To: design group. Subject: kick-off, robotic lawn mower with charging dock and roof

A garden brand that sells online wants an entry model for owners of small lawns, up to 300 m², who don't want to lay a boundary wire. The mower steers by camera and parks itself in a charging dock with a roof against sun and rain. We plan 50,000 sets a year.

**Mowing.** Cut at least 140 mm wide. The owner sets the cutting height from 25 to 45 mm, in steps of 10 mm or finer, without tools. Slopes to 20%. The mower runs on 18 V, draws 65 W and works for one hour on a charge.

**Handling.** The mower weighs 8.5 kg at most, the whole set 12 kg. It is carried in one hand; the grip must take 120 N. With the mower parked, the owner must be able to reach its controls from above.

**Docking.** Charging must work when the mower stops up to 20 mm to either side. The dock is fed by the brand's mains adapter, 21 V and 2 A, whose lead ends in a three-pole M8 screw-lock plug.

**Shipping and returns.** Parked, with the roof on, the set fits in 700 x 500 x 360 mm, so that one carton goes by parcel carrier. Most returns in this trade are for cracked covers and tired batteries. Outer pieces must come off without opening the electronics, and owners must be able to change battery and blades with hand tools.

**Environment and safety.** Outdoors from spring to autumn, IP44, EN 50636-2-107. The blades must stand still within two seconds of a stop.

**Cost.** It sells at 599 euros; the set may cost us 170 euros ex works.

**Means.** We assemble, paint and mould plastics in house. Our suppliers cast, forge, press, bend, turn, mill, extrude and weld metal, wind springs, mould rubber, and make electronics and harnesses.

## Design

Heights count from the surface that the wheels stand on, x from the rear axle toward the tail.

## What the lawn and the carton ask

- **Slope.** At 8.5 kg and 20%, gravity takes 16 N and soft grass some 8 N (a tenth of the weight). On two wheels of 90 mm radius that is 24.5 N x 0.09 m / 2 = 1.1 N m each.
- **Energy.** 65 W for an hour is 65 Wh. Ten 18650 cells give 18 V x 4 Ah = 72 Wh.
- **Carrying.** 8.5 kg weighs 83 N, so the 120 N at the grip includes a jerk of 1.4.
- **Cost.** 170 euros has to buy a mower, a dock and a roof. Every motor and moving piece must earn its place.

## Layout: what rolls, what lifts, what opens

| Question | Chosen | Alternative | Why it loses |
|---|---|---|---|
| Drive | two rear wheels, one caster | four driven wheels | two more 535 g gearmotors and wheels of about 0.3 kg each, less the caster, bring an estimated 7.3 kg to about 8.9 kg |
| Cutter | disc with three swinging blades | fixed bar | on a stone the whole bar and its shaft take the blow; a 3 g blade folds back |
| Cutting height | hand dial lifts the cutter alone | motor lift | a motor and driver for a setting that changes a few times a year |
| Bump sensing | rigid shell; wheel current and inertial sensor, and a sprung nose bumper still to be added | floating shell with switches | the shell and all its covers would have to hang on springs, not the nose alone |
| Parking | tail first | nose first | the tower would stand before the camera, and the mower would leave backwards |
| Roof | hinged | fixed | 235 mm of plate and mower, 120 mm for a hand and 21 mm of roof make 376 mm, over the 360 |

Cost decides the second wheel pair, the lift and the bump sensing.

## Axes: need against supply

| Axis | Needs | Has |
|---|---|---|
| Wheels | 1.1 N m | 36 mm planetary gearmotors, 2.5 N m rated, 5 peak, 35 rpm |
| Disc | set by the grass, to be tested | direct motor, 0.12 N m at 3,200 rpm = 40 W |
| Height | about 7 N of cutter weight | thread 18 x 5, which locks itself above a friction of 0.10 |
| Roof | about 4 N m of weight | 13 N m of hinge friction |

The gearbox's own bearings carry the wheel. Its middle stands 37 mm outside the gearbox face; with 33 N on it, the 10 mm shaft sees 1.2 N m, or 12 MPa. Whether the bearings bear that overhang has to be asked of their maker.

The speed is 2π x 0.09 m x 35 / 60 = 0.33 m/s. The controller takes 0.6 s to reach it, so that the nose stays down uphill.

## A cutter that moves inside a dry housing

The blade pivots run at 54 mm radius and the tips 26 mm further out, which cuts 160 mm. A shield of 88 mm radius reaches 3 mm below the blades and moves with them.

The motor stands in a cup that slides in the tub's floor through a wiper ring. One turn of the dial is one click and 5 mm; six turns go from 50 down to 20 mm. The cup is glass-filled PBT: a polyamide would swell in wet grass by about its 0.2 mm of play.

## Keeping water out, and letting covers off

Tub and lid form one sealed box, closed by a 3 mm sponge cord squeezed to 2 mm. O-rings and lip seals close the motor ports. The shell and the covers outside this box needn't be tight.

Keypad, rain sensor and charging pads plug into sealed M8 sockets, so the covers come off with the box shut. The camera looks out through a clear cup, which ends about 21 mm behind the visor's edge, out of the way of knocks.

## Stop, lift and grip

The stop button is a key on two arms, 62 mm from its axle to its middle. Its spring gives 0.66 N/mm x 12 mm = 8 N at rest and 10 N after 3.2 mm. Two Hall sensors under the closed lid read its magnet. When the nose is lifted the caster drops 8 mm, which a second pair reads. Picked up by its handle at the tail, though, the mower keeps its caster on the ground, and these sensors alone would leave its blades turning. The inertial sensor therefore stops them too, when the nose points more than 15° down or the tail rises by more than 8° in half a second. A 20% slope is 11.3°, and driving over its edge takes 0.275 m / 0.33 m/s = 0.8 s, which is 7° in half a second. The rise is counted by the sensor's gyroscope, as turning about the axle. By tilt alone, a turn on the spot on that slope would stop the mower too: 0.33 m/s at 0.139 m from the middle is 68° of turn in half a second, and 2 x 11.3° x sin 34° = 13° of tilt. A tail raised by 8° has its wheels 275 mm x sin 8° = 38 mm up. A slow lift with the nose uphill on that slope is caught only after 26°, with the wheels 0.12 m up. Both limits have to be tested, on slopes and on bumpy lawns.

The tail wing is the handle. Fingers hook round a lip inside it. A 120 N pull there loads each rear screw of the wing with about 110 N.

## Dock and roof

Two sprung leaves, 18 mm wide, meet two pads 37 mm wide on the tail bumper. They still overlap by 3.5 mm when the mower stands 24 mm off, and the 22 mm between the pads is more than a leaf can bridge.

The camera doesn't see the dock while the mower backs in, and on a bare plate nothing would bring it within those 24 mm. Two guides moulded on the plate, outside the tyres, narrow its play from 30 mm to 10 mm on either side. The pads lie 155 mm behind the axle, so the mower may also stand 5° askew: 10 + 155 x sin 5° = 23.5 mm.

Two arms of flat steel tube carry the roof. Conical springs press the hinges: 4 faces x 2,000 N x 5.8 mm x 0.28 = 13 N m. The roof therefore stays where it is left, and opens with (13 + 4) / 0.55 = 31 N at its front edge.

## Materials and processes at 50,000 a year

| Pieces | Material | Process | What it asks of the shape |
|---|---|---|---|
| Shell, covers, panels, wing, bumper, tower, roof | ASA, for the sun | injection moulding | walls of 2.5 to 3 mm, 1° draft, cored bosses |
| Tub, lid, hatch | ABS, cheaper and shaded | injection moulding | slides for motor ports and lens |
| Base plate, blade shield | PP | injection moulding | ribs |
| Motor cup | PBT-GF30 | injection moulding | two jaws, since the barrel has no draft |
| Motor mounts, blade disc | PA6-GF30 | injection moulding | flat seats |
| Wheels, tyres | PP-GF30, TPE | moulding, overmoulding | parting between two rows of lugs |
| Roller shells; spindle, stem bush | PA6; acetal | injection moulding | the barrel splits at its middle |
| Blades | stainless 420 | stamping, hardening, grinding | flat, 0.6 mm |
| Uprights, roof arms | S235 tube 30 x 10 x 1.5 | bending; sawing | one section for both |
| Roof brackets; hinge heads | DC01; A380 | stamping; die casting | folds; cored pockets |
| Contact leaves, pads | 301 steel, brass | stamping | folded from strip |
| Caster stem; disc hub | 304; 6061-T6 | bending; turning | 8 mm rod |

Motors, battery, camera, vision module, bearings, seals, connectors and fasteners are bought.

## Leads

Battery, wheel and charging leads stay in the rear bay by the main board. The camera's leads run along one side. The blade motor's lead has a loop for 30 mm of travel.

## Building it and mending it

1. Fit gearmotors, caster and cutter to the tub, then boards and leads.
2. Close the lid; put in the battery from below.
3. Plug in the outside leads as the shell and covers go on, screwed from below.
4. Fit wheels and shield, and the blades last.
5. Build the dock: plate, tower, uprights, arms, roof.

The owner reaches the battery through a hatch with six screws, and each blade by one screw.

## Check against the brief

| Target | Verdict |
|---|---|
| 300 m², no boundary wire | to be tested, and so is the steering by camera; 0.16 m x 0.33 m/s is 190 m²/h before overlap |
| Cut 140 mm wide | met, 160 |
| 25 to 45 mm, steps of 10, no tools | met, 20 to 50 in steps of 5 |
| 20% slope | torque met, 2.5 against 1.1 N m; grip and tipping to be tested |
| 18 V, 65 W, one hour | to be tested; 72 / 65 = 1.1 h with a new pack, less as it ages; if that falls short, the ten cells must hold more than 2 Ah each |
| Mower 8.5 kg, set 12 kg | estimated 7.3 and 10.4 without nose bumper; to be weighed with it |
| Grip 120 N | to be tested; lip at about 7 MPa |
| Controls reached from above | met, with the roof open |
| 20 mm off in the dock | met, 24 |
| 21 V adapter, M8 | met, sealed three-pole screw-lock socket in the tower, 3 A against 2 A |
| 700 x 500 x 360 mm | met, 619 x 452 x 320 |
| Covers off, electronics shut | met; the side panels need the shell off first |
| Battery and blades by the owner | met |
| Outdoors, spring to autumn | to be tested; the covers are of ASA, but the PP plate needs a stabiliser against the sun |
| IP44 | mower to be tested; missed at the tower, whose latch windows leave 1.9 mm open where a 1 mm wire must stay out, so they need covers; the tower isn't sealed, so its board is varnished |
| EN 50636-2-107, blades still in 2 s | missed while the rigid nose feels a child or a pet late and a slowly raised tail leaves the blades turning; the 2 s, the reach of feet and fingers to the blades, the limits for a raised tail and the push on the nose bumper to be tested |
| 170 euros | not costed; the hand dial, rigid shell and two driven wheels serve it, the nose bumper takes some of that back |

Trade-offs; the first two must change before release, and the others stay open until their tests:
- A rigid shell feels a soft bump late, and that may be a child or a pet. The nose needs a sprung bumper with switches, so that a light push stops the blades and backs the mower off. Its travel, its springs and the switches' way into the sealed box have to be worked out; the push has to be tested, and the bumper adds to cost and weight.
- A tail raised slowly leaves the blades turning until its wheels are 275 mm x sin 15° = 71 mm up on the level, and 0.12 m on a slope, which is room for a hand or a foot. The handle needs a switch that stops the blades as soon as fingers pull on it; its place and its way into the sealed box have to be worked out.
- The wheel guides rise only 12 mm, to stay under the hub caps, and a tyre may climb them instead of following; how far off and how askew the mower may start has to be tested. If a tyre climbs, the guides must close in at a flatter angle.
- The stop sensors switch at 2.25 V between 2.06 and 2.46 V, which leaves about 0.2 V each way for the scatter of magnet and sensor. The line therefore reads every mower's button at rest and pressed, and passes it only within 0.1 V of these.

design.py (build123d, millimetres) builds the pieces and their assembly, and ends with product, the parts list, where each made piece names the folder of its shop programs. Its other words: bodies: what moves as one, the first standing still; joins: how the copies of a body hold; joints: a tree, each at 0 in the pose drawn; holds_by: the pair that keeps a setting, or hand, or load; loose: taken away before the rest moves; flexible: thin and springy; stops: copies that meet at the end of a range; couples: gears, screws, belts and cables; followers: pushed along until they touch; springs: their two ends; cables: drawn only; order: each copy with the way it comes from, and how far; show: about six seconds of the product at work; yearly: how many are made in a year; spec: the ratings, loads, sizes and flows of such a product; turn: leaves its place by turning; drives: what moves each axis. Part 1 of 4:

FILE: design.py
"""Camera-guided robotic lawn mower, parked tail first in its charging dock under a hinged roof.

x runs from the nose to the tail, z up. The housings share one origin: the point under the middle of
the rear axle on which the wheels stand. Round and flat pieces lie about their own axis.
"""
import functools
import math

from build123d import *


SIDES = (-1, 1)
WALL = 3  # housings
TRIM = 2.5  # small mouldings
DRAFT = 1  # degrees
BORE_DRAFT = 0.6  # in bores and on ribs
SHUT_OFF = 3  # on the edges of windows and steps, where a mould's halves shut on each other
CORNER_R, EDGE_R, ROOT_R = WALL / 2, 4, 0.8  # inside the corner between two walls, outside it on the chassis, and at the root of a rib or collar
GATE_ROOM, GATE_POCKET = 0.7, 5  # room left over a gate's vestige, and the diameter of a pocket that gives it
LEAD_IN = 0.6  # chamfer at the mouth of a bore and on the end of a shaft
FAR = 450  # reach of a cut that runs right through

# Thread-forming screws: (boss, pilot, clearance hole)
ST29, ST35, ST42 = (6.2, 2.3, 3.3), (7.4, 2.8, 4), (8.4, 3.35, 4.7)
M3_CLEAR, M4_CLEAR, M6_CLEAR = 3.4, 4.5, 6.2
INSERT_D, INSERT_L = 5, 6  # brass insert M4

# Drive wheels
WHEEL_R, TYRE_R, RIM_R, TREAD = 90, 80, 76, 18  # TREAD: width of one row of lugs
TRACK, LUGS, LUG_ROOT, LUG_TIP = 278, 24, 7.5, 2.6
WEB_Z, HUB_Z, HUB_D, SPOKES = 8, -25, 15.5, 6
CAP_R, CAP_FOOT, CAP_EDGE, CAP_TOP, CAP_FLOOR, CAP_WALL = 75.5, 17, 22, 27, 20.5, 2.2
CAP_DISH = [(49, -19, 5), (49, 19, 5), (0, 30.5, 130), (-49, 19, 5), (-49, -19, 5), (0, -30.5, 130)]
CAP_DISH_RIM = [(80, -30, 10), (80, 30, 10), (0, 46, 200), (-80, 30, 10), (-80, -30, 10), (0, -46, 200)]
CAP_SCREW_R, CAP_SCREW_ANGLES = 56, (90, 210, 330)
CAP_RIM = (3.5, 1)  # bead round the edge: width, height
PLUG_D, PLUG_BORE, PLUG_SEAT, PLUG_NOTCH = 43, 39, 19, 9
PLUG_CATCH, PLUG_FOOT, PLUG_ARM, PLUG_BARB, PLUG_SLIT = 13.6, 11.5, 1, 0.5, 23

# Wheel gearmotors (36 mm planetary, 4 x M3 on a 28 mm circle) and their mounts
GEAR_D, GEAR_L, GEAR_MOTOR_L, GEAR_PILOT, GEAR_PCD, GEAR_Y = 36, 44, 50, 22, 28, 102
AXLE_D, AXLE_HEX, AXLE_HEX_L = 10, 8, 16
AXLE_L = TRACK / 2 + WEB_Z - GEAR_Y
MOUNT_T, MOUNT_PITCH, MOUNT_SPIGOT, PORT_D, PORT_SEAL_D = 4, 38, 40.8, 41.2, 44
AXLE_SEAL, MOUNT_R = (10, 17, 5), 0.6  # MOUNT_R: in the corners that the gearbox's edges and the O-ring lie in

# Chassis tub and lid: plans are corners (x, y, radius) of one half
TUB = [(-278, 62, 20), (-248, 92, 20), (80, 92, 20), (112, 55, 20)]
TUB_RIM, TUB_FLOOR, BAY_FLOOR, BAY_X = 130, 88, 50, -31
FLANGE_W, FLANGE_T, CORD_OFFSET, RIM_BREAK = 12, 4, 0.5, 1  # RIM_BREAK: radius on the flange's edge, and in the lid's skirt over it
CORD_D, CORD_GROOVE = 3, 2  # sponge cord of lid and hatch, squeezed by a third
LID_SCREWS = [(-285, 44), (-195, 99), (-95, 99), (48, 99), (119, 30)]
LID_TOP, LID_KNEE, LID_TAIL, LID_SKIRT = 182, 20, 152, 125
TOWER_Y, TOWER_D = 112, 13
FRONT_TOWERS, MID_TOWER, REAR_TOWER = ((-225, 167), (-125, 167)), (-62, 180), (79, 150)  # (x, top)
BATTERY_X, BATTERY = 58, (70, 95, 39)  # ten 18650 cells
HATCH_T, HATCH_SCREWS = 4, [(BATTERY_X - 47, 25), (BATTERY_X, 60), (BATTERY_X + 47, 25)]
BATTERY_TOP = BAY_FLOOR + BATTERY[2] + 2
BATTERY_PLUG, BATTERY_PLUG_Y = (16, 8, 12), 34  # off the middle, so that the pack goes in one way only
BATTERY_SOCKET_AT, BATTERY_SOCKET_HOLES = (BATTERY_X, BATTERY_PLUG_Y, 104), [(-14, 0), (14, 0)]
BATTERY_TAB = (20, 40, 30, 0.3)  # ribbon that draws the pack: width, length under the pack, length up its end, thickness
PANEL_HOLE, PANEL_THREAD, PANEL_FACE_Z, PANEL_TAIL = 10.2, 10, 8, 5  # sealed M8 sockets (IEC 61076-2-104), fitted from inside
MATE_D, MATE_L, ELBOW_D, ELBOW_H, BOOT_Z, BOOT_L = 8, 7, 9, 10, 5.5, 14  # their angled plugs
CHARGE_SOCKET_Z, DECK_SOCKETS = 116, {"keys": (-117, 45), "rain": (-95, -32)}
TUB_RIBS = (-84, -72, -60)
VENT_AT, VENT_HOLE, LID_RIB = (-200, -45), 6, 16
PCB_T = 1.6
MAIN_AT, MAIN_SIZE, MAIN_HOLES = (60, 0, 114), (84, 108), [(x, y) for x in (-28, 28) for y in (-42, 42)]
SOCKETS = {"battery": (10, 45), "charge": (35, 0), "left wheel": (-35, -25), "right wheel": (-35, 25), "blade": (-35, 0), "vision": (-12, 47), "lift": (-14, -48), "stop": (-1, -48), "keys": (11.5, -48), "rain": (22, -48)}
HALL_SIZE, HALL_HOLES, HALL_SOCKET, HALL_SENSOR_X = (22, 40), [(0, -14), (0, 14)], (7.5, 0), -8
LIFT_BOARD_AT = (-263, 0, 119.5)
VISION_AT, VISION_SIZE, VISION_HOLES = (-186, 56, 104), (64, 44), [(x, y) for x in (-28, 28) for y in (-18, 18)]
CAMERA_TILT, CAMERA_AT, CAMERA_T, CAMERA_W, CAMERA_FOOT, CAMERA_PITCH = 15, (-258, 0, 155), 1.5, 32, 38, 16
CAMERA_RISE, CAMERA_SCREWS, CAMERA_BODY, CAMERA_L = 13.8, [(22, -9), (32, 9)], (23, 18, 8), 24
LENS_Z, LENS_HOLE, WINDOW_D, WINDOW_T, LID_DRAFT = 163.5, 20, 28, 1.5, 2
WINDOW_BORE, WINDOW_H = 17.4, 12.6  # a clear cup that stands out into the recess: the lens sees 130 degrees across, and the ground from 100 ahead of the nose

# Body shell: skirt, nose and flanks
SKIRT = [(-345, 0, 250), (-326, 92, 80), (-290, 142, 55), (-205, 153, 300), (-10, 153, 3)]
WAIST = [(-315, 0, 230), (-301, 88, 55), (-285, 131, 30), (-205, 137, 300), (-10, 141, 3)]
NECK = [(-305, 0, 220), (-293, 88, 50), (-281, 128, 24), (-205, 133, 300), (-10, 140, 3)]
SKIRT_Z, NECK_Z, BROW_Z, FLANK_Z, FLANK_X, FLANK_END = 50, 170, 177, 189.5, -82, -36
SHELL_LEVELS = [(SKIRT, SKIRT_Z, 0), (SKIRT, 60, 0.2), (SKIRT, 68, 6.5), (SKIRT, 107, 8.5), (WAIST, 134, 0), (NECK, NECK_Z, 0), (NECK, 196, 0.8)]
ARCH_R, ARCH_WALL = 96, (-68, 82, 137)  # the wall that the rear cover hangs over each wheel: front, rear, y
SPLASH_WALL = (50, 96, 177)  # a second one beside the lid keeps clippings from the stop button's hinge: rear, y, foot
HOOK_LEVELS = [(57, -124, 152.6), (69, -113, 152.2), (86, -109, 151.8), (93, -106, 145)]  # the skirt's rim turns up at the arch: (z, foot of its bevel, y)
EYE_BACK, EYE_LEVELS = -282, [(131, -314, 50), (151, -291, 54)]  # camera recess: (z, x, half width)
BADGE_W, BADGE_STEPS = 110, ((87, 1.2), (104, 0.6))  # (top, height)

# Side panels: corners (x, z, radius)
PANEL = [(-294, 179, 20), (-234, 63, 26), (-121, 63, 24), (-72, 189.5, 20), (-185, 187, 800)]
PANEL_FACE = [(-270, 169, 9), (-215, 72, 17), (-128, 72, 16), (-86, 176, 12), (-185, 174.5, 800)]
SCOOP = [(-264, 165.5, 5), (-249, 137, 2), (-105, 137, 2), (-91, 172, 8), (-185, 170.5, 800)]
SCOOP_FLOOR = [(-234, 152, 3), (-229, 143, 2), (-123, 143, 2), (-118, 155, 3), (-185, 154.5, 800)]
PANEL_Y, PANEL_MID, PANEL_H, PANEL_SUNK, SCOOP_H, PANEL_GAP = 128, 120, 27, 24.5, 15, 1.2
PANEL_SCREWS = [(-212, 120), (-132, 120), (-168, 90)]

# Covers: a crown is (x of its summit, height, radius, [(y, drop)])
TOP_CROWN = (-68, 203.5, 2170, [(62, 0), (140, 12)])
REAR_CROWN = (-44, 204.5, 370, [(100, 0), (138, 2), (160, 9)])
TOP_COVER = [(-313, 0, 220), (-300, 88, 50), (-286, 127, 20), (-83, 127, 2)]
VISOR_LIP, VISOR_ARCH, VISOR_Z = 171, 176, 181
INLAY, INLAY_T = [(-238, 46, 14), (-86, 59, 3)], 2
INLAY_SCREWS, TOP_GATE = [(-218, 34), (-101, 46)], (-91, 20)
REAR_COVER = [(-83, 132, 3), (-68, 150, 8), (96, 150, 14), (136, 82, 70), (147, 0, 250)]
REAR_RIM = 11
TAIL_LEVELS = [(103, 147, 109), (121, 146.6, 103), (139, 144.5, 101), (180, 128, 80)]  # (z, x at the middle, x at the ends)
TAIL_Y, TAIL_DOWN, TAIL_WELL = 145, 13.5, (102.2, 103)
TAIL_PAD = (70, 105, 132)  # raised on its back: width, foot, top
BUMPER = [(155, 53, 30), (146, 86, 60), (122, 150, 8), (100, 150, 3), (100, 124, 3), (93, 116, 3), (93, 88, 8), (111.2, 60, 8)]  # its front wall bears on the tub in a knock
BUMPER_TOP = [(145, 53, 30), (137, 86, 60), (116, 147, 8), (101, 147, 3), (101, 124, 3), (94, 116, 3), (94, 88, 8), (112.2, 60, 8)]
BUMPER_Z = (53, 74, 99)
BUMPER_FACET = [(109.5, 40, 0), (142.5, 40, 0), (142, 73, 3), (110.5, 96, 3)]  # on each corner: (x, z, radius)
CONTACT_Y, CONTACT_Z, CONTACT_T, BUFFER_Z = 29.5, 59, 0.8, 63  # the leaves meet the pads up to 24 off the middle, and can't bridge them
PAD_W, PAD_H, PAD_FLANGE, PAD_EYE, PAD_SCREWS = 37, 19, 21, 7.5, [(17, -12.5), (17, 12.5)]  # folded round the bumper's lower edge
BUMPER_LEAD_X = 131

# Tail wing, the carrying handle: (x, z) of its ridge
WING_NOSE, WING_PEAK, WING_TIP, WING_HEEL, WING_CHEEK = (-8, 213), (140, 221), (172, 211), (119, 169), (29, 194)
WING_HALF, WING_SPREAD = 30, 73
WING_BEVEL = [(140, 26.5, 221), (172, 21, 211), (140, 30.7, 216.5)]  # (x, y, z) on the facet along the top of each cheek
WING_EDGE = [(164, 26, 212), (119, 56.5, 169), (111, 61.5, 170)]  # and on the facet down its trailing edge
WING_SCREWS = [(16, 18), (70, 18)]
GRIP_X, GRIP_Z, GRIP_T = 151, 197, 3.6  # lip inside the wing, round which the fingers hook

# Stop button, keys and rain sensor
STOP_X, STOP_SIZE, STOP_TOP = -28, (36, 66), (214, 218)
STOP_LIP, STOP_LIP_Z, STOP_RELIEF = (4, 1), (209.5, 206), 30  # the cap overhangs in front and at the sides: how far, its underside, and over what length
STOP_RIBS = (-33, -28, -23)  # under the overhang on each side
STOP_AXLE_X, STOP_FOOT, STOP_AXLE, STOP_ANGLE, STOP_GUIDE_Z = 34, 188.5, (4.4, 76), 3, 193.5  # it is a key on two arms, so it can't rock
STOP_ARM_Y, STOP_ARM_T, STOP_ARM_Z, STOP_ARM_END = 27, 3, 186, 3.5
STOP_MAGNET, STOP_BOSS, STOP_SEAT, STOP_BOARD_Z = (6, 5), 10, 206, 170  # magnet, spring and stop share its middle
STOP_MAGNET_Z = round(LID_TOP + (STOP_AXLE_X - STOP_X + STOP_BOSS / 2) * math.sin(math.radians(STOP_ANGLE)), 1)
STOP_SPRING = {"wire": 1, "outer": 14, "active_coils": 6, "free_length": 36, "fitted_length": STOP_SEAT - LID_TOP}
KEYS_X, KEYS_LEAD_Y, RAIN_X, DECK_HOLE = -117, 13, -96, 12
DECK_SLOT, DECK_SLOT_R = 14, 5  # the ways under keypad and sensor are long enough to tilt an angled plug through

# Height dial; spindle with a trapezoidal thread 18 x 5
DIAL_X, DIAL_D, DIAL_Z, DIAL_TOP, BAIL_W, BAIL_Z, BAIL_PIN = -168, 67, 205, 211, 4, 208, 2
LEAD, THREAD_D, ROOT_D, LIFT = 5, 18, 13, 30
NUT_TOP, NUT_H, NUT_D, NECK_D, DIAL_SEAT, SPINDLE_TOP = 150, 12, 24, 12, 185, 200
FOOT_D, END_WASHER, END_PIN = 12.7, (13, 24, 2.5), (3, 20)  # the nut ends its way down on a washer and a pin in the spindle's foot
END_Z = NUT_TOP - NUT_H - LIFT
END_PIN_Z = END_Z - END_WASHER[2] - END_PIN[0] / 2
DETENT_R, DETENT_T, DETENT_NOTCH = 13.5, 3.5, 2  # a click takes 135 N mm
PLUNGER, PLUNGER_COLLAR, DETENT_BALL, PLUNGER_Z = (6, 7), (6.5, 1), 5, NUT_TOP + DETENT_T + 0.45  # ball plunger in the lid
DETENT_Z = NUT_TOP + DETENT_T - DETENT_NOTCH + DETENT_BALL / 2 * math.sqrt(2)

# Cutter at its highest, 50 over the ground
DISC_X, CUT_Z, DISC_R, PIVOT_R, BLADE_ANGLES = -122, 50, 66, 54, (60, 180, 300)
BLADE, BLADE_EYE, BLADE_HOLE, BLADE_BEVEL, BLADE_LAND = (35, 18, 0.6), 9, 6.3, 20, 0.1
DISC_Z, DISC_T = CUT_Z + 1, 3
HUB_FLANGE, HUB_BOSS, HUB_SPIGOT, HUB_PCD, HUB_SET_Z = (36, 5), (18, 11.5), (12, 2.5), 26, 8  # (diameter, height)
BLADE_MOTOR, BLADE_SHAFT, BLADE_SHAFT_L, BLADE_PCD = (42, 56), 8, 17, 28
CUP_D, CUP_Z, CUP_TOP, CUP_SCREW_R, CUP_SCREW_ANGLES, KEY_W = 56, 66.5, 161, 24.6, (0, 120, 240), 4
GUIDE_TOP, GUIDE_RIBS, GUIDE_RIB, GUIDE_PLAY = 131, 6, 4, 0.2  # cup and ribs have no draft: the cut slants 0.75 at most
CUP_PILOT = 2.45  # for the shield's screws; the cup is of filled PBT, which doesn't swell in its guide
WIPER, MOTOR_RING, MOTOR_GROOVE = (CUP_D, 66, 5), (34, 2), (2.7, 1.5)
SHIELD_R, SHIELD_LIP = 88, 47

# Caster
ROLLER_X, ROLLER_R, ROLLER_HALF, TRAIL = -275, 35, 25, 12
SWIVEL_X = ROLLER_X - TRAIL
ROLLER_SCREW_R, ROLLER_SCREW_ANGLES, ROLLER_CAP_D, ROLLER_CAP_SEAT, ROLLER_RIBS = 24, (55, 175, 295), 28, 23, 30
STEM_D, STEM_BEND, STEM_TOP, STEM_KNEE, STEM_SIDE, DROP = 8, 10, 116, 79, 36, 8
ROLLER_BEARING, BEARING_Z, STEM_PIN = (8, 16, 5), 11, (2, 10)  # 688
SOCKET_Z, SOCKET_TOP, SOCKET_D, BUSH_SCREWS, CARRIER_Z = 93, 125, 16.4, [(-8.6, 10.4)], 110

# Dock
PLATE_H, PLATE_TOP, PLATE_EDGE = 14, -2.5, -11
PLATE = [(-382, 0, 500), (-358, 198, 100), (-132, 198, 30), (-108, 184, 10), (198, 184, 30), (241, 105, 20)]
PLATE_DECK = [(-318, 0, 420), (-302, 170, 60), (-132, 170, 30), (-108, 168, 10), (190, 168, 30), (236, 100, 20)]
LANE_HALF, STUD_PITCH, STUD_ROWS, STUD_X, STUD_D = 52, 15, (64, 79, 94, 109, 124, 139, 154), (-285, 45), 4.4
KERB, KERB_T, KERB_TOP = [(-275, 186, 1), (-140, 166, 0), (50, 166, 1)], 3, 12  # wheel guides, outside the tyres and lower than the hub caps: (x, y of the inner face, radius)
RAMP_ROWS, RAMP_STUDS, PEG_HOLES = (0.2, 0.4, 0.6, 0.8), 15, [(-255, 141), (208, 95)]  # the four ground screws are left out
PLINTH, PLINTH_TOP, PLINTH_SCREWS = (147, 232, 66), 33, [(160, 54), (220, 54)]
POST_FOOT, POST_HEAD, POST_TOP, POST_SHOULDER = (164, 228, 62), (166.5, 209, 56), 167, 22
LATCH_X, LATCH_W, LATCH_Z = 189, 10, (41, 57)
TOWER_SCREW_Z, TOWER_SEATS = 39, {-1: 164.2, 1: 226.6}  # a screw in front and one behind: x under its head
DOCK_BOARD_AT, DOCK_SIZE, DOCK_HOLES = (194, 0, 43), (40, 70), [(0, -29), (0, 29)]
DOCK_SOCKETS = {"supply": (13, 0), "contacts": (-13, 0)}
LEAF_T, LEAF_W, LEAF_Z, LEAF_ROOT, LEAF_BEND, LEAF_SCREW_Y = 0.3, 18, 92.5, 4.5, 2, 5
LEAF_FREE = 10  # degrees that a leaf is bent further than it sits: 5 mm and 4.4 N on its pad, 5.8 N at the buffer
SUPPLY_X, SUPPLY_Z = 190, 85  # on the far side, well under the roof

# Roof and its stand
TUBE, TUBE_WALL, TUBE_R = (10, 30), 1.5, 2
SLEEVE, SLEEVE_HOLE = (4.3, 7, TUBE[0] - TUBE_WALL), 7.2  # in a tube at each screw, so that it isn't crushed
STAND_FLANGE = (16, 1)  # of the threaded sleeves that stand in the plate: they locate the uprights and take the screws' squeeze
TUBE_PLUG = (2, 10)  # head, shank
STAND_Y, STAND_X, STAND_TOP, STAND_BEND, STAND_TOE, STAND_BOLTS = 200, 215, 157, 45, -92, (-70, 120)
HEAD_TOP, HEAD_SCREW_Z, SPARE_HOLE_Z = 191, 145, 115
TONGUE_END, TONGUE_PLAY, TONGUE_R, TONGUE_LEAD, EAR_R, EAR_WEB = 100, 0.3, 0.6, 2, 9, 4
DISC_SPRING, EAR_BORE, EAR_PLAY = (6.2, 15, 1.3), 8, 0.08  # the spring is captive on its nut, and presses with 2000 N
PIN_X, PIN_Z, ROOF_SLOPE = 194, 185, 8.5
ROOF_OPEN = 90 - ROOF_SLOPE  # upright, past its balance, with the arms' ends on the stand
SHEET_T, SHEET_R, WASHER_T = 2, 2, 1.6
ROOF = [(-549, 178, 12), (-502, 226, 70), (24, 226, 14)]  # from the hinge pin, along the roof
ROOF_RIM, ROOF_EDGE, ROOF_TOP, ROOF_BEVEL = 23, 34, 44, 24
COMB_PITCH, COMB_RIB, COMB_H = 32, 1.4, 2.8
ARM_Z, ARM_X, ARM_SCREWS, ARM_PEGS = 20, (-487, PIN_Z - HEAD_TOP), (-339, -162), (-429, -249, -75)
ROOF_PEG, PEG_SLIT, ROOF_RIBS = (7.6, 6), 2.4, range(-474, -20, 30)  # split pegs: diameter, length under the arm
ARM_PEG_HOLES = (9, 8, 9)  # the middle peg locates the roof; the outer two have room for its shrinkage and warmth
BRACKET_FOOT, BRACKET_LEAN, BRACKET_W = (177, 161), 13.5, 28


def tan(degrees):
    return math.tan(math.radians(degrees))


def polar(radius, degrees):
    return radius * math.cos(math.radians(degrees)), radius * math.sin(math.radians(degrees))


def pairs(places):
    """Each (x, y) on both sides of the middle."""
    return [(x, side * y) for x, y in places for side in SIDES]


def whole(half):
    """A symmetric plan from the corners of one half."""
    return half + [(x, -y, r) for x, y, r in reversed(half) if y]


def oblong(x0, x1, y0, y1, r=0):
    return [(x0, y0, r), (x1, y0, r), (x1, y1, r), (x0, y1, r)]


def centred(length, width, r=0, at=(0, 0)):
    return oblong(at[0] - length / 2, at[0] + length / 2, at[1] - width / 2, at[1] + width / 2, r)


def outline(corners, z=0, inset=0):
    """A closed wire through corners (x, y, radius) at height z, set in by inset."""
    if sum(a[0] * b[1] - b[0] * a[1] for a, b in zip(corners, corners[1:] + corners[:1])) < 0:
        corners = corners[::-1]
    points, bends = [Vector(c[0], c[1], z) for c in corners], []
    for k, point in enumerate(points):
        u, v = (point - points[k - 1]).normalized(), (points[(k + 1) % len(points)] - point).normalized()
        turn = math.atan2(u.cross(v).Z, u.dot(v))
        point += Vector(0, 0, 1).cross(u + v) * (inset / (1 + u.dot(v)))
        r = max(corners[k][2] - inset * math.copysign(1, turn), 0.4) if corners[k][2:] and corners[k][2] else 0
        reach = r * abs(math.tan(turn / 2))
        bends.append((point - u * reach, point + (v - u).normalized() * (r / math.cos(turn / 2) - r) if r else None, point + v * reach))
    edges = []
    for (start, middle, end), following in zip(bends, bends[1:] + bends[:1]):
        if middle is not None:
            edges.append(Edge.make_three_point_arc(start, middle, end))
        edges.append(Edge.make_line(end, following[0]))
    return Wire(edges)


def stack(*levels):
    """A ruled loft through levels (corners, z, inset)."""
    return Solid.make_loft([outline(*level) for level in levels], ruled=True)


def block(corners, z0, z1, inset=0, draft=DRAFT):
    """An extrusion that has its size at z0 and narrows toward z1; a negative draft widens it."""
    if not draft:
        return Solid.extrude(Face(outline(corners, z0, inset)), (0, 0, z1 - z0))
    return stack((corners, z0, inset), (corners, z1, inset + abs(z1 - z0) * tan(draft)))


def peg(d, z0, z1, at=(0, 0), draft=DRAFT):
    """A round extrusion that has its diameter at z0 and narrows toward z1; a negative draft widens it."""
    base, height = Plane((at[0], at[1], z0), x_dir=(1, 0, 0), z_dir=(0, 0, z1 - z0)), abs(z1 - z0)
    return Solid.make_cone(d / 2, d / 2 - height * tan(draft), height, base) if draft else Solid.make_cylinder(d / 2, height, base)


def across(corners, y0=-FAR, y1=FAR, inset=0):
    """A side profile (x, z, radius), extruded along y."""
    return Plane.XZ * block(corners, -y0, -y1, inset, 0)


def turned(profile):
    """A profile (radius, z, corner radius), revolved about z."""
    return Solid.revolve(Plane.XZ * Face(outline(profile)), 360, Axis.Z)


def mouth(d, z, sense, at=(0, 0), size=LEAD_IN):
    """The chamfer that leads into a bore; the bore runs from the height z up (1) or down (-1)."""
    return peg(d + 2 * size, z, z + sense * (size + 0.3), at, 45)


def point_off(d, z, sense, size=LEAD_IN):
    """What a chamfer takes from the end of a shaft about z; the shaft runs from the height z up (1) or down (-1)."""
    return turned([(d / 2 - size, z), (d / 2 + 1, z), (d / 2 + 1, z + sense * (size + 1))])


def rib(start, end, tip, root, thick=1.6):
    """A drafted rib between two points of the plan."""
    way = Vector(*end) - Vector(*start)
    return Pos(*start) * Rot(0, 0, math.degrees(math.atan2(way.Y, way.X))) * block(oblong(0, way.length, -thick / 2, thick / 2), tip, root, draft=-BORE_DRAFT)


def crown(arc, down=0, deep=160, blend=0):
    """All that lies under a cover's curved top, lowered by down; blend is the radius between its facets."""
    x, top, radius, drops = arc
    edge = [(y, top - down - drop, blend) for y, drop in drops] + [(FAR, top - down - drops[-1][1], 0)]
    section = [(-y, z, r) for y, z, r in reversed(edge)] + edge + [(FAR, top - deep), (-FAR, top - deep)]
    axis, span = Axis((x, 0, top - radius), (0, 1, 0)), min(60, math.degrees(360 / radius))
    return Solid.revolve((Plane.YZ.offset(x) * Face(outline(section))).rotate(axis, -span), 2 * span, axis)


def height(arc, x, y=0):
    """The height of a crown over a point of the plan."""
    x0, top, radius, drops = arc
    drop = sum((b - a) * min(max((abs(y) - p) / (q - p), 0), 1) for (p, a), (q, b) in zip(drops, drops[1:]))
    return top - radius + math.sqrt((radius - drop) ** 2 - (x - x0) ** 2)


def slope(arc, x):
    return math.degrees(math.asin((x - arc[0]) / arc[2]))


def screw_bosses(places, tip, root, size, floor=0.8):
    """Feature: cored bosses for thread-forming screws. tip and root are heights, or functions of x and y."""
    ends = [(at, tip(*at) if callable(tip) else tip, root(*at) if callable(root) else root) for at in places]
    add([peg(size[0], z0, z1, at, -BORE_DRAFT) for at, z0, z1 in ends])
    add([peg(size[1], z0, z1 + math.copysign(floor, z0 - z1), at, BORE_DRAFT) for at, z0, z1 in ends], mode=Mode.SUBTRACT)


def screw_cups(places, seat, cover, size, wall=TRIM):
    """Feature: cups that hang from a cover's solid body, and take another piece's bosses at the height seat."""
    add([peg(size[0] + 1 + 2 * wall, seat(*at) - wall, seat(*at) + 70, at, -DRAFT) & cover for at in places])
    add([peg(size[0] + 1, seat(*at), seat(*at) + 75, at, -DRAFT) for at in places], mode=Mode.SUBTRACT)
    add([peg(size[2], seat(*at) + 1, seat(*at) - 2 * wall, at, 0) for at in places], mode=Mode.SUBTRACT)


def drill(d, places, z0, z1, plane=Plane.XY):
    """Feature: plain holes."""
    add([plane * peg(d, z0, z1, at, 0) for at in places], mode=Mode.SUBTRACT)


def creases(body, inside=True):
    """The edges at which two faces of a solid meet in an inside (or outside) corner of 25 degrees or more."""
    meeting, found = {}, ShapeList()
    for face in body.faces():
        for edge in face.edges():
            meeting.setdefault(edge, []).append(face)
    for edge, faces in meeting.items():
        if len(faces) == 2:
            first, second = (face.normal_at(edge @ 0.5) for face in faces)
            if first.get_angle(second) >= 25 and (first.cross(second).dot(edge % 0.5) < 0) == inside:
                found.append(edge)
    return found


def level(edges, low, high=FAR):
    """Those of the edges whose middles lie between two heights."""
    return edges.filter_by(lambda edge: low - 0.01 < (edge @ 0.5).Z < high + 0.01)


def rounded(body, radius, low=-FAR, high=FAR, inside=False):
    """A solid with a radius on its outside (or inside) corners between two heights."""
    return body.solid().fillet(radius, level(creases(body, inside), low, high))


def towers(*which):
    return [(x, side * TOWER_Y) for x, _ in which for side in SIDES]


# ---- Body shell and side panels ----

PANEL_PLANE = {side: Plane((0, side * (PANEL_Y + PANEL_MID * tan(DRAFT)), 0), x_dir=(-side, 0, 0), z_dir=(0, side, tan(DRAFT))) for side in SIDES}


def panel_pocket(grow):
    """The left panel's pocket, open at the top."""
    (front, _, _), lower_front, lower_rear, (rear, top, _), _ = PANEL
    corners = [(front + 7, 230), (front + 8.5, 165, 20), lower_front, lower_rear, (rear - 9.5, top - 24, 20), (rear - 8, 230)]
    return PANEL_PLANE[-1] * rounded(block(corners, -grow, 60, -PANEL_GAP - grow, 0), PANEL_GAP + grow, high=-grow)


def eye_recess(grow):
    """The camera's recess in the nose: a ramp between two cheeks."""
    (low, toe, narrow), (high, crest, wide) = EYE_LEVELS
    levels = [(low - grow, toe + grow / 2, narrow), (high - grow, crest + grow / 2, wide), (high + 0.5 - grow, None, wide + 0.1), (200, None, wide + 12)]
    levels = [(z, EYE_BACK + (z - high) * tan(SHUT_OFF) if x is None else x, half + grow) for z, x, half in levels]
    return stack(*[(whole([(x, half + (EYE_BACK - x) * tan(3), 0), (-360, half + (EYE_BACK + 360) * tan(3), 0)]), z) for z, x, half in levels])


@functools.cache
def shell_body(inset=0):
    levels = [(whole(plan), z, step + inset) for plan, z, step in SHELL_LEVELS]
    if inset:
        levels = [(levels[0][0], SKIRT_Z - 2, inset - 0.1), *levels[1:]]
    pocket = panel_pocket(inset)
    with BuildPart() as body:
        add(stack(*levels))
        add(stack(*[(whole([(x + inset, y - 8.5 - inset, 0), (x + 7 + inset, y - inset, 0), (-60, y - inset, 0)]), z - inset * (z > 80)) for z, x, y in HOOK_LEVELS]))
        add([pocket, pocket.mirror(Plane.XZ), eye_recess(inset)], mode=Mode.SUBTRACT)
    return body.part


def wheel_arch():
    arch, (x, z) = peg(2 * ARCH_R, -FAR, FAR, (0, WHEEL_R), 0), (0.3 - ARCH_R, WHEEL_R + 7)
    return (Plane.XZ * arch).fuse(across([(x - z * tan(SHUT_OFF), 0), (40, 0), (40, 230), (FLANK_END + 80 * tan(SHUT_OFF), 230), (FLANK_END, 150), (x, z)]))


def shell_top(down=0):
    """What is cut from the shell's top: the front lies under the top cover, the flanks rise behind it."""
    return across([(-FAR, BROW_Z - down), (EYE_BACK - 6, BROW_Z - down), (EYE_BACK - 2, NECK_Z - down), (FLANK_X - (FLANK_Z - NECK_Z) * tan(SHUT_OFF), NECK_Z - down), (FLANK_X, FLANK_Z - down), (FAR, FLANK_Z - down), (FAR, 260), (-FAR, 260)])


def surround_body(inset=0):
    crest, _, wide = EYE_LEVELS[1]
    levels = ((crest, wide - 0.12 - inset), (200, wide + 11.9 - inset))
    return stack(*[(whole([(EYE_BACK - 0.5 - inset, half, 0), (-360, half + (EYE_BACK + 360) * tan(3), 0)]), z) for z, half in levels])


def make_camera_surround():
    """Lines the recess round the lens."""
    back, low, high = EYE_BACK - 0.5, EYE_LEVELS[1][0] + 0.6, BROW_Z - 1
    frame = centred(2 * FAR, high - low, 0, (0, (low + high) / 2))
    with BuildPart() as surround:
        add(surround_body())
        add(Plane.YZ * block(frame, back, back - 11), mode=Mode.INTERSECT)
        add(surround_body(2), mode=Mode.SUBTRACT)
        add(Plane.YZ * peg(LENS_HOLE + 0.8, back + 1, back - 3, (0, LENS_Z + 0.3), -DRAFT), mode=Mode.SUBTRACT)
    return surround.part


def panel_screws(side):
    return [PANEL_PLANE[side].from_local_coords((-side * x, z, -WALL)) for x, z in PANEL_SCREWS]


def panel_holes(side, reach=8):
    return [Solid.make_cylinder(ST29[2] / 2 + 0.1, reach, Plane(at - Vector(0, side * 2, 0), z_dir=(0, side, 0))) for at in panel_screws(side)]


def shell_hollow():
    """Rounded where the ledge and the rear wall of each panel's pocket meet the flank."""
    hollow, (front, _, _) = shell_body(WALL).solid(), PANEL[1]
    curves = level(creases(hollow, False), SKIRT_Z + WALL, FLANK_Z).filter_by(GeomType.LINE, reverse=True)
    return hollow.fillet(CORNER_R, curves.filter_by(lambda edge: edge.length > 25 and front < (edge @ 0.5).X < FLANK_END))


def make_body_shell():
    with BuildPart() as shell:
        add(shell_body())
        for top, proud in BADGE_STEPS:  # name plate on the nose
            band = stack((whole(SKIRT), 62, SHELL_LEVELS[2][2] - 0.3 - proud), (whole(SKIRT), top, SHELL_LEVELS[2][2] + (top - 68) / 20 - proud))
            add(band & block(oblong(-360, -320, -BADGE_W / 2 - proud, BADGE_W / 2 + proud), 61, 110))
        add(shell_hollow(), mode=Mode.SUBTRACT)
        add([block(oblong(x - 15, x + 15, *sorted((y - math.copysign(8, y), math.copysign(PANEL_Y - 2, y))), 1), NECK_Z + 1, NECK_Z - WALL, draft=0) for x, y in towers(*FRONT_TOWERS)])  # tabs
        fillet(level(creases(shell.part), NECK_Z - WALL, NECK_Z - WALL).filter_by(GeomType.LINE), CORNER_R)
        add([wheel_arch(), shell_top()], mode=Mode.SUBTRACT)
        drill(ST35[2], towers(*FRONT_TOWERS), NECK_Z - 5, NECK_Z + 1)
        add(panel_holes(-1) + panel_holes(1), mode=Mode.SUBTRACT)
    return shell.part


@functools.cache
def panel_body(inset=0):
    """The left panel, lying on its back: a bevelled frame round a sunk field, with a scoop along the top."""
    with BuildPart() as body:
        add(stack((PANEL, -inset, inset), (PANEL, 13 - inset / 2, 0.5 + inset), (PANEL_FACE, PANEL_H - 1.5 - 0.9 * inset, -3 + 0.7 * inset), (PANEL_FACE, PANEL_H - inset, -0.5 + inset / 4)))
        if inset:
            add(block(centred(2 * FAR, 2 * FAR), PANEL_SUNK - inset, PANEL_H + 5, draft=0), mode=Mode.SUBTRACT)
        else:
            add(stack((PANEL_FACE, PANEL_SUNK, 4.5), (PANEL_FACE, PANEL_H + 0.5, 0.5)), mode=Mode.SUBTRACT)
        add(stack((SCOOP_FLOOR, SCOOP_H - inset, -inset / 2), (SCOOP, PANEL_SUNK + 0.6 - inset, -inset / 2), (SCOOP, PANEL_H + 1, -1 - inset / 2)), mode=Mode.SUBTRACT)
    return body.part


@functools.cache
def make_left_panel():
    with BuildPart() as panel:
        add(panel_body())
        add(rounded(panel_body(TRIM), TRIM / 2, 0), mode=Mode.SUBTRACT)
        screw_bosses(PANEL_SCREWS, 0, PANEL_SUNK - TRIM + 0.5, ST29)
    return panel.part


def make_right_panel():
    with BuildPart() as panel:
        add(mirror(make_left_panel(), Plane.YZ, mode=Mode.PRIVATE))
    return panel.part


# ---- Top cover, inlay, rear cover and wing ----

def top_height(x, y=0):
    return height(TOP_CROWN, x, y)


def rear_height(x, y=0):
    return height(REAR_CROWN, x, y)


def inlay_seat(x, y):
    return round(top_height(x) - 9.5, 1)


def wing_seat(x, y):
    return round(rear_height(x) - 6.5, 1)


@functools.cache
def top_body(inset=0):
    plan, (rear, half, r) = whole(TOP_COVER), TOP_COVER[-1]
    upper = whole(TOP_COVER[:-1] + [(rear + 5, half, r)])  # the rear face stands upright against the rear cover
    if inset:
        return stack((plan, VISOR_LIP - 5, inset * 1.3), (plan, VISOR_Z + 6, inset * 1.3 + 0.5), (upper, 210, 6 + inset)) & crown(TOP_CROWN, inset)
    return stack((plan, VISOR_LIP, 2.6), (plan, VISOR_Z, 0), (upper, 210, 6)) & crown(TOP_CROWN)


def top_hollow():
    *front, (rear, half, r) = TOP_COVER
    walls = stack((whole([*front, (rear, half, r + 3.5)]), VISOR_LIP - 5, WALL + 0.5), (whole([*front, (rear + 2, half, r + 6)]), 210, 2 * WALL))
    return rounded(walls & crown(TOP_CROWN, WALL), CORNER_R, VISOR_LIP)


def top_cuts():
    """The visor arches over the camera, and the rear rim passes over the chassis lid."""
    arch = [(-118, VISOR_LIP - 0.5), (-62, VISOR_ARCH), (62, VISOR_ARCH), (118, VISOR_LIP - 0.5), (118, 160), (-118, 160)]
    return [Plane.YZ * block(arch, -330, -270, draft=0), block(oblong(FLANK_X - 12, FLANK_X + 10, -102, 102), 150, LID_TOP + 6, draft=3)]


def deck_holes():
    """Feature: ways for the dial's hub, and for the plugs of the keypad and the rain sensor."""
    drill(20, [(DIAL_X, 0)], 190, 215)
    slots = [centred(DECK_HOLE, DECK_SLOT, DECK_SLOT_R, (RAIN_X, 0)), centred(DECK_SLOT, DECK_HOLE, DECK_SLOT_R, (KEYS_X, KEYS_LEAD_Y))]
    add([block(slot, 190, 215, draft=0) for slot in slots], mode=Mode.SUBTRACT)


def make_top_cover():
    with BuildPart() as cover:
        add(top_body())
        add([top_hollow(), *top_cuts()], mode=Mode.SUBTRACT)
        screw_bosses(towers(*FRONT_TOWERS), NECK_Z, lambda x, y: top_height(x, y) - WALL + 1, ST35, 1)
        screw_cups(pairs(INLAY_SCREWS), inlay_seat, top_body(1), ST29)
        fillet(creases(cover.part).filter_by(lambda edge: edge.is_closed and edge.length > math.pi * ST35[0]), ROOT_R)  # roots of bosses and cups
        deck_holes()
    return cover.part


def make_inlay():
    with BuildPart() as inlay:
        add(block(whole(INLAY), 190, 210, 0.4, 1.5) & crown(TOP_CROWN, -INLAY_T))
        add(peg(DIAL_CORE, DIAL_Z - 0.5, 195, (DIAL_X, 0), -3).cut(peg(DIAL_CORE - 3, DIAL_Z - 0.5, 195, (DIAL_X, 0), 3)))  # collar under the dial
        add(crown(TOP_CROWN), mode=Mode.SUBTRACT)
        add(peg(GATE_POCKET, top_height(*TOP_GATE) + GATE_ROOM, top_height(*TOP_GATE) - 0.5, TOP_GATE, -30), mode=Mode.SUBTRACT)  # over the top cover's gate
        screw_bosses(pairs(INLAY_SCREWS), inlay_seat, lambda x, y: top_height(x) + 0.6, ST29, 0.3)
        deck_holes()
    return inlay.part


@functools.cache
def rear_body(inset=0):
    return block(whole(REAR_COVER), 130, 212, inset - 0.5, 1.5) & crown(REAR_CROWN, inset)


def rear_hollow():
    """Three rounded rooms, between which the walls over the wheels run from rim to rim."""
    plan, flank = [(x, y, max(r, 7)) for x, y, r in REAR_COVER], ARCH_WALL[2]
    room = block(whole(plan), 130, 212, WALL - 0.5, 1.5) & crown(REAR_CROWN, WALL, blend=30)
    return [rounded(part, CORNER_R, 131) for part in room.cut(*(rib((-FAR, side * flank), (FAR, side * flank), 125, 210, 1.3) for side in SIDES)).solids()]


def rear_rim(up=0):
    """All that lies under the rear cover's rim."""
    x, top, radius, _ = REAR_CROWN
    return crown((x, top, radius, [(100, 0)]), REAR_RIM + 1.5 - up)


def make_rear_cover():
    opening, (front, rear, flank), (axle, length) = centred(*STOP_SIZE, 5, (STOP_X, 0)), ARCH_WALL, STOP_AXLE
    under_wall = [Plane.XZ * peg(2 * ARCH_R, -FAR, FAR, (0, WHEEL_R), 0), across(oblong(-FAR, FLANK_END + 3.5, 100, FLANK_Z + 0.5))]
    with BuildPart() as cover:
        add(rear_body())
        add(rear_hollow(), mode=Mode.SUBTRACT)
        add(rear_rim().cut(*(rib((front, side * flank), (rear, side * flank), 135, 210, 4).cut(*under_wall) for side in SIDES)), mode=Mode.SUBTRACT)
        end, inner, foot = SPLASH_WALL
        add([rib((MID_TOWER[0] - 2, side * inner), (end, side * inner), foot, 210, 1.4) & rear_body(1) for side in SIDES])
        add(block(opening, STOP_GUIDE_Z, rear_height(STOP_X) - 2.4, -0.5 - TRIM, -DRAFT))  # collar round the stop button
        beam, collar = towers(MID_TOWER), STOP_X - STOP_SIZE[0] / 2 - 2
        add([rib(*beam, LID_TOP + 4, 210, 1.4) & rear_body(1), *(rib((MID_TOWER[0], y), (collar, y), STOP_GUIDE_Z, 210) & rear_body(1) for y in (-STOP_ARM_Y, STOP_ARM_Y))])  # carry the stop spring's push
        add(block(opening, STOP_GUIDE_Z, 215, -0.5, -BORE_DRAFT), mode=Mode.SUBTRACT)
        fillet(creases(cover.part).filter_by(lambda edge: abs((edge @ 0.5).Y) < TOWER_Y), ROOT_R)
        add([rib((STOP_AXLE_X - 4, side * (length / 2 - 2)), (STOP_AXLE_X + 4, side * (length / 2 - 2)), STOP_FOOT + axle / 2 + 0.2, rear_height(STOP_AXLE_X) - 1.5, 2) for side in SIDES])  # keep its axle in the saddles
        for (x, top), seat in ((MID_TOWER, 0), (REAR_TOWER, TRIM)):
            screw_bosses(towers((x, top)), top + seat, lambda x, y: rear_height(x, y) - WALL / 2, ST35, 2.2)
        screw_cups(pairs(WING_SCREWS), wing_seat, rear_body(1), ST42)
        fillet(creases(cover.part).filter_by(lambda edge: edge.is_closed and edge.length > math.pi * (ST42[0] + 2 * TRIM)), ROOT_R)  # roots of the cups
    return cover.part


def facet(a, b, c, inset=0):
    """The plane through three points, facing the side from which they run anticlockwise, moved in by inset."""
    a, b, c = Vector(*a), Vector(*b), Vector(*c)
    return Plane(a, z_dir=(b - a).cross(c - a)).offset(-inset)


def facets(a, b, c, inset=0):
    """A facet on the right, and its twin on the left."""
    return [facet(a, b, c, inset), facet(*[(x, -y, z) for x, y, z in (a, c, b)], inset)]


def ridge(a, b, inset=0):
    """The plane that runs across the mower through two points (x, z) and faces up from them."""
    return facet((a[0], 0, a[1]), (b[0], 0, b[1]), (b[0], 1, b[1]), inset)


@functools.cache
def wing_body(inset=0):
    """A narrow spine, with a cheek that spreads from each side of it."""
    (nose_x, nose_z), (peak_x, peak_z), (tip_x, tip_z), (cheek_x, cheek_z) = WING_NOSE, WING_PEAK, WING_TIP, WING_CHEEK
    shoulder = (peak_x - 7, WING_HALF + 1, peak_z - 1)
    cheeks = facets(shoulder, (tip_x - 4, WING_HALF - 4, tip_z - 1), (cheek_x, WING_SPREAD, cheek_z), inset)
    with BuildPart() as body:
        add(block(oblong(nose_x, 200, -WING_HALF, WING_HALF, 4), peak_z + 5, 150, inset, -3))
        for plane in facets((nose_x, WING_HALF - 1, nose_z), (peak_x, WING_HALF - 1.5, peak_z), (nose_x, WING_HALF + 1, nose_z - 2), inset):  # the spine's edges are bevelled
            split(bisect_by=plane, keep=Keep.BOTTOM)
        add(across([(cheek_x - 40, cheek_z - 40 * (shoulder[2] - cheek_z) / (shoulder[0] - cheek_x)), (cheek_x - 40, 140), (210, 140), (210, shoulder[2]), (shoulder[0], shoulder[2])], -110, 110, inset))
        for plane in (ridge(WING_NOSE, WING_PEAK, inset), ridge(WING_PEAK, WING_TIP, inset), *cheeks, *facets(*WING_BEVEL, inset), *facets(*WING_EDGE, inset)):
            split(bisect_by=plane, keep=Keep.BOTTOM)
    return body.part


def wing_underside(up=0):
    """The cover on which the wing stands, and the opening for the fingers behind it."""
    (heel_x, heel_z), (tip_x, tip_z) = WING_HEEL, WING_TIP
    run, rise = tip_x - heel_x, tip_z - heel_z
    grip = across([(heel_x - run, heel_z - rise + up), (tip_x + run, tip_z + rise + up), (FAR, tip_z + rise), (FAR, 60), (heel_x - run, 60)])
    return [crown((*REAR_CROWN[:3], [(100, 0)]), -up), grip]


def make_wing():
    (nose_x, nose_z), (peak_x, peak_z) = WING_NOSE, WING_PEAK
    with BuildPart() as wing:
        add(wing_body())
        fillet(creases(wing.part).filter_by(lambda edge: edge.length > WING_SPREAD), CORNER_R)  # where the cheeks meet the spine
        for cut in (wing_body(WALL + CORNER_R).solid().offset_3d([], CORNER_R), *wing_underside()):
            add(cut, mode=Mode.SUBTRACT)
        lip = [(GRIP_X - GRIP_T / 2, GRIP_Z, 1.7), (GRIP_X + GRIP_T / 2, GRIP_Z, 1.7), (GRIP_X + GRIP_T / 2 + 0.3, peak_z, 0), (GRIP_X - GRIP_T / 2 - 0.3, peak_z, 0)]
        gussets = [rib((GRIP_X, side * 11), (WING_TIP[0] - 5, side * 11), GRIP_Z, peak_z).split(ridge((GRIP_X, GRIP_Z + 2), WING_TIP)) for side in SIDES]
        add([solid & wing_body(1) for solid in (across(lip, -WING_SPREAD, WING_SPREAD), *gussets)])
        screw_bosses(pairs(WING_SCREWS), wing_seat, lambda x, y: nose_z + (x - nose_x) * (peak_z - nose_z) / (peak_x - nose_x) - WALL + 0.6, ST42)
        fillet(creases(wing.part).filter_by(lambda edge: (edge @ 0.5).X > GRIP_X - GRIP_T or edge.is_closed and edge.length > math.pi * ST42[0]), ROOT_R)  # roots of the lip and the bosses
    return wing.part


@functools.cache
def stop_body():
    (length, _), (front, rear) = STOP_SIZE, STOP_TOP
    with BuildPart() as body:
        add(block(centred(*STOP_SIZE, 5, (STOP_X, 0)), STOP_FOOT, rear + 3, -0.15))
        split(bisect_by=ridge((STOP_X - length / 2, front), (STOP_X + length / 2, rear)), keep=Keep.BOTTOM)
        fillet(body.faces().sort_by(Axis.Z)[-1].edges(), 1.5)
    return body.part


def stop_relief():
    """All that lies under the cap's overhang."""
    front, (high, low) = STOP_X - STOP_SIZE[0] / 2, STOP_LIP_Z
    return across([(front - 5, STOP_FOOT - 1), (front + STOP_RELIEF + 1, STOP_FOOT - 1), (front + STOP_RELIEF, low), (front, high), (front - 5, high)], -STOP_SIZE[1], STOP_SIZE[1])


def stop_hollow(inset=TRIM):
    (length, width), (ahead, aside), (front, rear) = STOP_SIZE, STOP_LIP, STOP_TOP
    plan = oblong(STOP_X - length / 2 + ahead + 0.4, STOP_X + length / 2, aside + 0.4 - width / 2, width / 2 - aside - 0.4, 5)
    return block(plan, STOP_FOOT - 1, rear, inset - 0.3, BORE_DRAFT).split(ridge((STOP_X - length / 2, front), (STOP_X + length / 2, rear), inset), Keep.BOTTOM)


def make_stop_button():
    (length, width), (ahead, aside), (axle, span), middle = STOP_SIZE, STOP_LIP, STOP_AXLE, (STOP_X, 0)
    under, rear = sum(STOP_TOP) / 2 - TRIM + 1.2, STOP_X + length / 2
    neck = block(oblong(rear - length + ahead, rear + 10, aside - width / 2, width / 2 - aside, 5), STOP_LIP_Z[0], STOP_FOOT - 2, draft=BORE_DRAFT)
    ribs = [block(centred(2, width - 0.8, 0, (x, 0)), STOP_LIP_Z[0], STOP_FOOT - 2, draft=BORE_DRAFT) for x in STOP_RIBS]
    arms = [oblong(rear - 2, STOP_AXLE_X + STOP_ARM_END, *sorted((side * STOP_ARM_Y, side * (STOP_ARM_Y + STOP_ARM_T))), 0.5) for side in SIDES]
    taper = across([(STOP_X, LID_TOP), (STOP_AXLE_X + 5, LID_TOP), (STOP_AXLE_X + 5, STOP_FOOT + axle / 2), (rear + 8, STOP_GUIDE_Z), (STOP_X, STOP_GUIDE_Z)])
    with BuildPart() as button:
        add(stop_body())
        add([stop_relief().cut(neck, *ribs), rounded(stop_hollow(), TRIM / 2, STOP_FOOT)], mode=Mode.SUBTRACT)
        add([block(arm, STOP_FOOT, z) & taper for arm in arms for z in (STOP_ARM_Z, STOP_GUIDE_Z + 1)])
        add(Plane.XZ * peg(axle, -span / 2, span / 2, (STOP_AXLE_X, STOP_FOOT), 0))
        add([rib(*shifted(middle, [polar(3, angle), polar(8.5, angle)]), STOP_SEAT, under) for angle in (45, 135, 225, 315)])  # spring seat
        screw_bosses([middle], STOP_MAGNET_Z, under, (STOP_BOSS, 5.6), 1.2)
        drill(STOP_MAGNET[0] + 0.2, [middle], STOP_MAGNET_Z, STOP_MAGNET_Z + STOP_MAGNET[1])
    return button.part


# ---- Tail ----

@functools.cache
def tail_body(inset=0):
    levels = [(whole([(middle, 0, 250), (0.72 * middle + 0.28 * end, 80, 70), *((x, TAIL_Y - (z - 103) * tan(1.5), 4 + inset) for x in (end, 40))]), z, inset) for z, middle, end in TAIL_LEVELS]
    if inset:
        levels[0] = (levels[0][0], levels[0][1] - 1, inset)
    return stack(*levels) & crown((*REAR_CROWN[:3], [(100, 0)]), TAIL_DOWN + inset)


def tail_cuts():
    """Room for the wheels and for the chassis lid."""
    arch = [(99, 90), (92, 135), (80, 185), (0, 185), (0, 90)]
    return [across(arch, 121, FAR), across(arch, -FAR, -121), block(oblong(0, 71, -125, 125), 90, 190), block(oblong(40, 119, -94, 94, 18), 90, 190)]


def make_tail_cover():
    with BuildPart() as cover:
        add(tail_body())
        (width, foot, top), back = TAIL_PAD, TAIL_LEVELS[0][1]
        add(block(whole([(back, 0, 250), (back - 12.6, 80, 70), (120, 100, 4)]), foot, top) & block(oblong(130, 160, -width / 2, width / 2), foot, top + 1, draft=5) - tail_body(1))
        add(rounded(tail_body(WALL), CORNER_R, TAIL_LEVELS[0][0]), mode=Mode.SUBTRACT)
        screw_cups(towers(REAR_TOWER), lambda x, y: REAR_TOWER[1] + TRIM, tail_body(1), ST35)
        screw_cups(pairs([TAIL_WELL]), lambda x, y: BUMPER_Z[2] + 2, tail_body(1) + block(centred(2 * FAR, 2 * FAR), BUMPER_Z[2], TAIL_LEVELS[1][0]), (6.6, 0, ST35[2]), 2)
        fillet(creases(cover.part).filter_by(lambda edge: edge.is_closed and edge.length > math.pi * (ST35[0] + 2 * TRIM)), ROOT_R)  # roots of the cups
        for cut in tail_cuts():
            add(cut, mode=Mode.SUBTRACT)
    return cover.part

@functools.cache
def bumper_body(inset=0):
    low, belt, top = BUMPER_Z
    plan, upper = (whole([(x, y, max(r, 2 * inset)) for x, y, r in half]) for half in (BUMPER, BUMPER_TOP))
    beam = stack((plan, low - inset, inset - inset * tan(DRAFT)), (plan, belt, inset + (belt - low) * tan(DRAFT)), (upper, top - inset, inset))
    with BuildPart() as body:
        add(rounded(beam, inset / 2, low) if inset else beam)
        add([block(plan, low - inset, top, inset - 0.4) & across(BUMPER_FACET, side * 75, side * FAR, inset) for side in SIDES])
    return body.part


BUMPER_FACE = Plane((BUMPER[0][0] - (CONTACT_Z - BUMPER_Z[0]) * tan(DRAFT), 0, CONTACT_Z), x_dir=(0, 1, 0), z_dir=(1, 0, tan(DRAFT)))


PAD_X, PAD_Z = BUMPER[0][0] + CONTACT_T / 2, BUMPER_Z[0] - 2 * CONTACT_T  # a pad's fold: its middle line, and the underside of its flange


def pad_screws():
    return pairs([(PAD_X - x, CONTACT_Y + y) for x, y in PAD_SCREWS])


def pad_boss_cores():
    """Hollow the pads' bosses from above, down to their pilot holes."""
    return [peg(3.4, BUMPER_Z[0] + 11, BUMPER_Z[2] + 1, at, -BORE_DRAFT) for at in pad_screws()]


def make_bumper():
    with BuildPart() as bumper:
        add(bumper_body())
        add(bumper_body(WALL), mode=Mode.SUBTRACT)
        add([peg(ST29[0], PAD_Z + CONTACT_T, BUMPER_Z[2] - 1, at, -BORE_DRAFT) for at in pad_screws()])
        add(pad_boss_cores() + [peg(ST29[1] + 0.1, PAD_Z + CONTACT_T, BUMPER_Z[0] + 12, at, BORE_DRAFT) for at in pad_screws()], mode=Mode.SUBTRACT)
        drill(9, [(BUMPER_LEAD_X, 0)], BUMPER_Z[2] - 5, BUMPER_Z[2] + 1)
        add([peg(ST35[0], BUMPER_Z[2] - 14, BUMPER_Z[2] - 1, at, -BORE_DRAFT) for at in pairs([TAIL_WELL])])
        add([peg(ST35[1], BUMPER_Z[2], BUMPER_Z[2] - 15, at, BORE_DRAFT) for at in pairs([TAIL_WELL])], mode=Mode.SUBTRACT)
    return bumper.part


# ---- Height dial ----

DIAL_CORE = DIAL_D - 2 * BAIL_W - 1
DIAL_FLATS = (10, 8)  # the spindle's end: diameter, across flats


def flatted(z0, z1, play=0):
    """The spindle's end, which tapers a little toward z1."""
    d, flats = DIAL_FLATS
    return peg(d + play, z1, z0, draft=-BORE_DRAFT) & block(centred(flats + play, 2 * d), z1, z0, draft=-BORE_DRAFT)


def bail_pin_holes(inner, outer, d=BAIL_PIN):
    return [Plane.XZ * peg(d, side * inner, side * outer, (0, BAIL_Z), 0) for side in SIDES]


def dial_body(inset=0):
    """Round, and set back over its front half, where the bail lies."""
    rear = peg(DIAL_D - 2 * inset, DIAL_Z - inset, DIAL_TOP - inset, draft=3) & block(oblong(3.2 + inset, 50, -50, 50), DIAL_Z - 5, DIAL_TOP + 1)
    return peg(DIAL_CORE - 2 * inset, DIAL_Z - inset, DIAL_TOP - inset, draft=3).fuse(rear)


def make_dial():
    with BuildPart() as dial:
        add(dial_body())
        add(dial_body(2.2), mode=Mode.SUBTRACT)
        add(peg(15, DIAL_SEAT, DIAL_TOP - 1, draft=-BORE_DRAFT))  # hub
        add([rib((0, side * start), (0, side * (DIAL_CORE / 2 - 1)), DIAL_Z + 0.2, DIAL_TOP - 1, thick) for side in SIDES for start, thick in ((6, 2.4), (DIAL_CORE / 2 - 8, 5.6))])
        add([flatted(DIAL_SEAT, SPINDLE_TOP, 0.1), mouth(DIAL_FLATS[0], DIAL_SEAT, 1), peg(8, SPINDLE_TOP + TRIM, DIAL_TOP + 1, draft=-DRAFT), *bail_pin_holes(DIAL_CORE / 2 - 7, DIAL_D)], mode=Mode.SUBTRACT)
        drill(ST35[2], [(0, 0)], SPINDLE_TOP - 1, DIAL_TOP)
    return dial.part


def make_bail():
    half = 2.3
    with BuildPart() as bail:
        add(turned([(DIAL_D / 2 - BAIL_W, BAIL_Z), (DIAL_D / 2 - BAIL_W + 0.2, BAIL_Z - half), (DIAL_D / 2 - 0.4, BAIL_Z - half, 0.8), (DIAL_D / 2, BAIL_Z), (DIAL_D / 2 - 0.4, BAIL_Z + half, 0.8), (DIAL_D / 2 - BAIL_W + 0.2, BAIL_Z + half)]))
        add(across(oblong(-DIAL_D, half + 0.1, BAIL_Z - half - 0.05, BAIL_Z + half + 0.05, half - 0.2), -DIAL_D, DIAL_D), mode=Mode.INTERSECT)
        add(bail_pin_holes(20, DIAL_D, BAIL_PIN + 0.2), mode=Mode.SUBTRACT)
    return bail.part


# ---- Drive wheel: its axis is z, the outside up ----

def cap_screws():
    return [polar(CAP_SCREW_R, angle) for angle in CAP_SCREW_ANGLES]


def hexagon(flats):
    return [polar(flats / math.sqrt(3), 60 * k) for k in range(6)]


@functools.cache
def make_wheel():
    waist = TREAD * tan(DRAFT)
    with BuildPart() as wheel:
        with BuildSketch(Plane.XZ):
            Polygon((0, WEB_Z), (RIM_R - 3.4, WEB_Z), (RIM_R - 3, -TREAD), (RIM_R - waist, -TREAD), (RIM_R, 0), (RIM_R - waist, CAP_FOOT), (RIM_R - 3.1, CAP_FOOT), (RIM_R - 3.3, WEB_Z + WALL), (0, WEB_Z + WALL), align=None)
        revolve(axis=Axis.Z)
        add(peg(HUB_D, HUB_Z, WEB_Z + 1, draft=-BORE_DRAFT))
        with PolarLocations(0, SPOKES):
            add(rib((5, 0), (RIM_R - 2.5, 0), -TREAD + 4, WEB_Z + 1, 2))
        fillet(creases(wheel.part), CORNER_R)
        add([block(hexagon(AXLE_HEX + 0.2), WEB_Z - AXLE_HEX_L - 1, WEB_Z, draft=0), peg(AXLE_D + 0.2, WEB_Z - AXLE_HEX_L + 0.5, HUB_Z - 1, draft=-BORE_DRAFT)], mode=Mode.SUBTRACT)
        add([mouth(AXLE_D + 0.5, HUB_Z, 1), mouth(AXLE_HEX + 0.2, WEB_Z - AXLE_HEX_L + 0.5, 1, size=1)], mode=Mode.SUBTRACT)
        drill(M4_CLEAR, [(0, 0)], 0, CAP_FOOT)
        drill(ST29[2], cap_screws(), WEB_Z - 1, CAP_FOOT)
    return wheel.part


def make_tyre():
    """Moulded over the rim: two rows of lugs, half a pitch apart."""
    waist = TREAD * tan(DRAFT)
    lug = [(TYRE_R - 1.5, -LUG_ROOT / 2), (WHEEL_R, -LUG_TIP / 2), (WHEEL_R, LUG_TIP / 2), (TYRE_R - 1.5, LUG_ROOT / 2)]
    with BuildPart() as tyre:
        with BuildSketch(Plane.XZ):
            Polygon((RIM_R - waist, -TREAD), (TYRE_R - waist, -TREAD), (TYRE_R, 0), (TYRE_R - waist, CAP_FOOT), (RIM_R - waist, CAP_FOOT), (RIM_R, 0), align=None)
        revolve(axis=Axis.Z)
        for end, turn in ((CAP_FOOT, 0), (-TREAD, 180 / LUGS)):
            with PolarLocations(0, LUGS, turn):
                add(block(lug, 0, end))
    return tyre.part
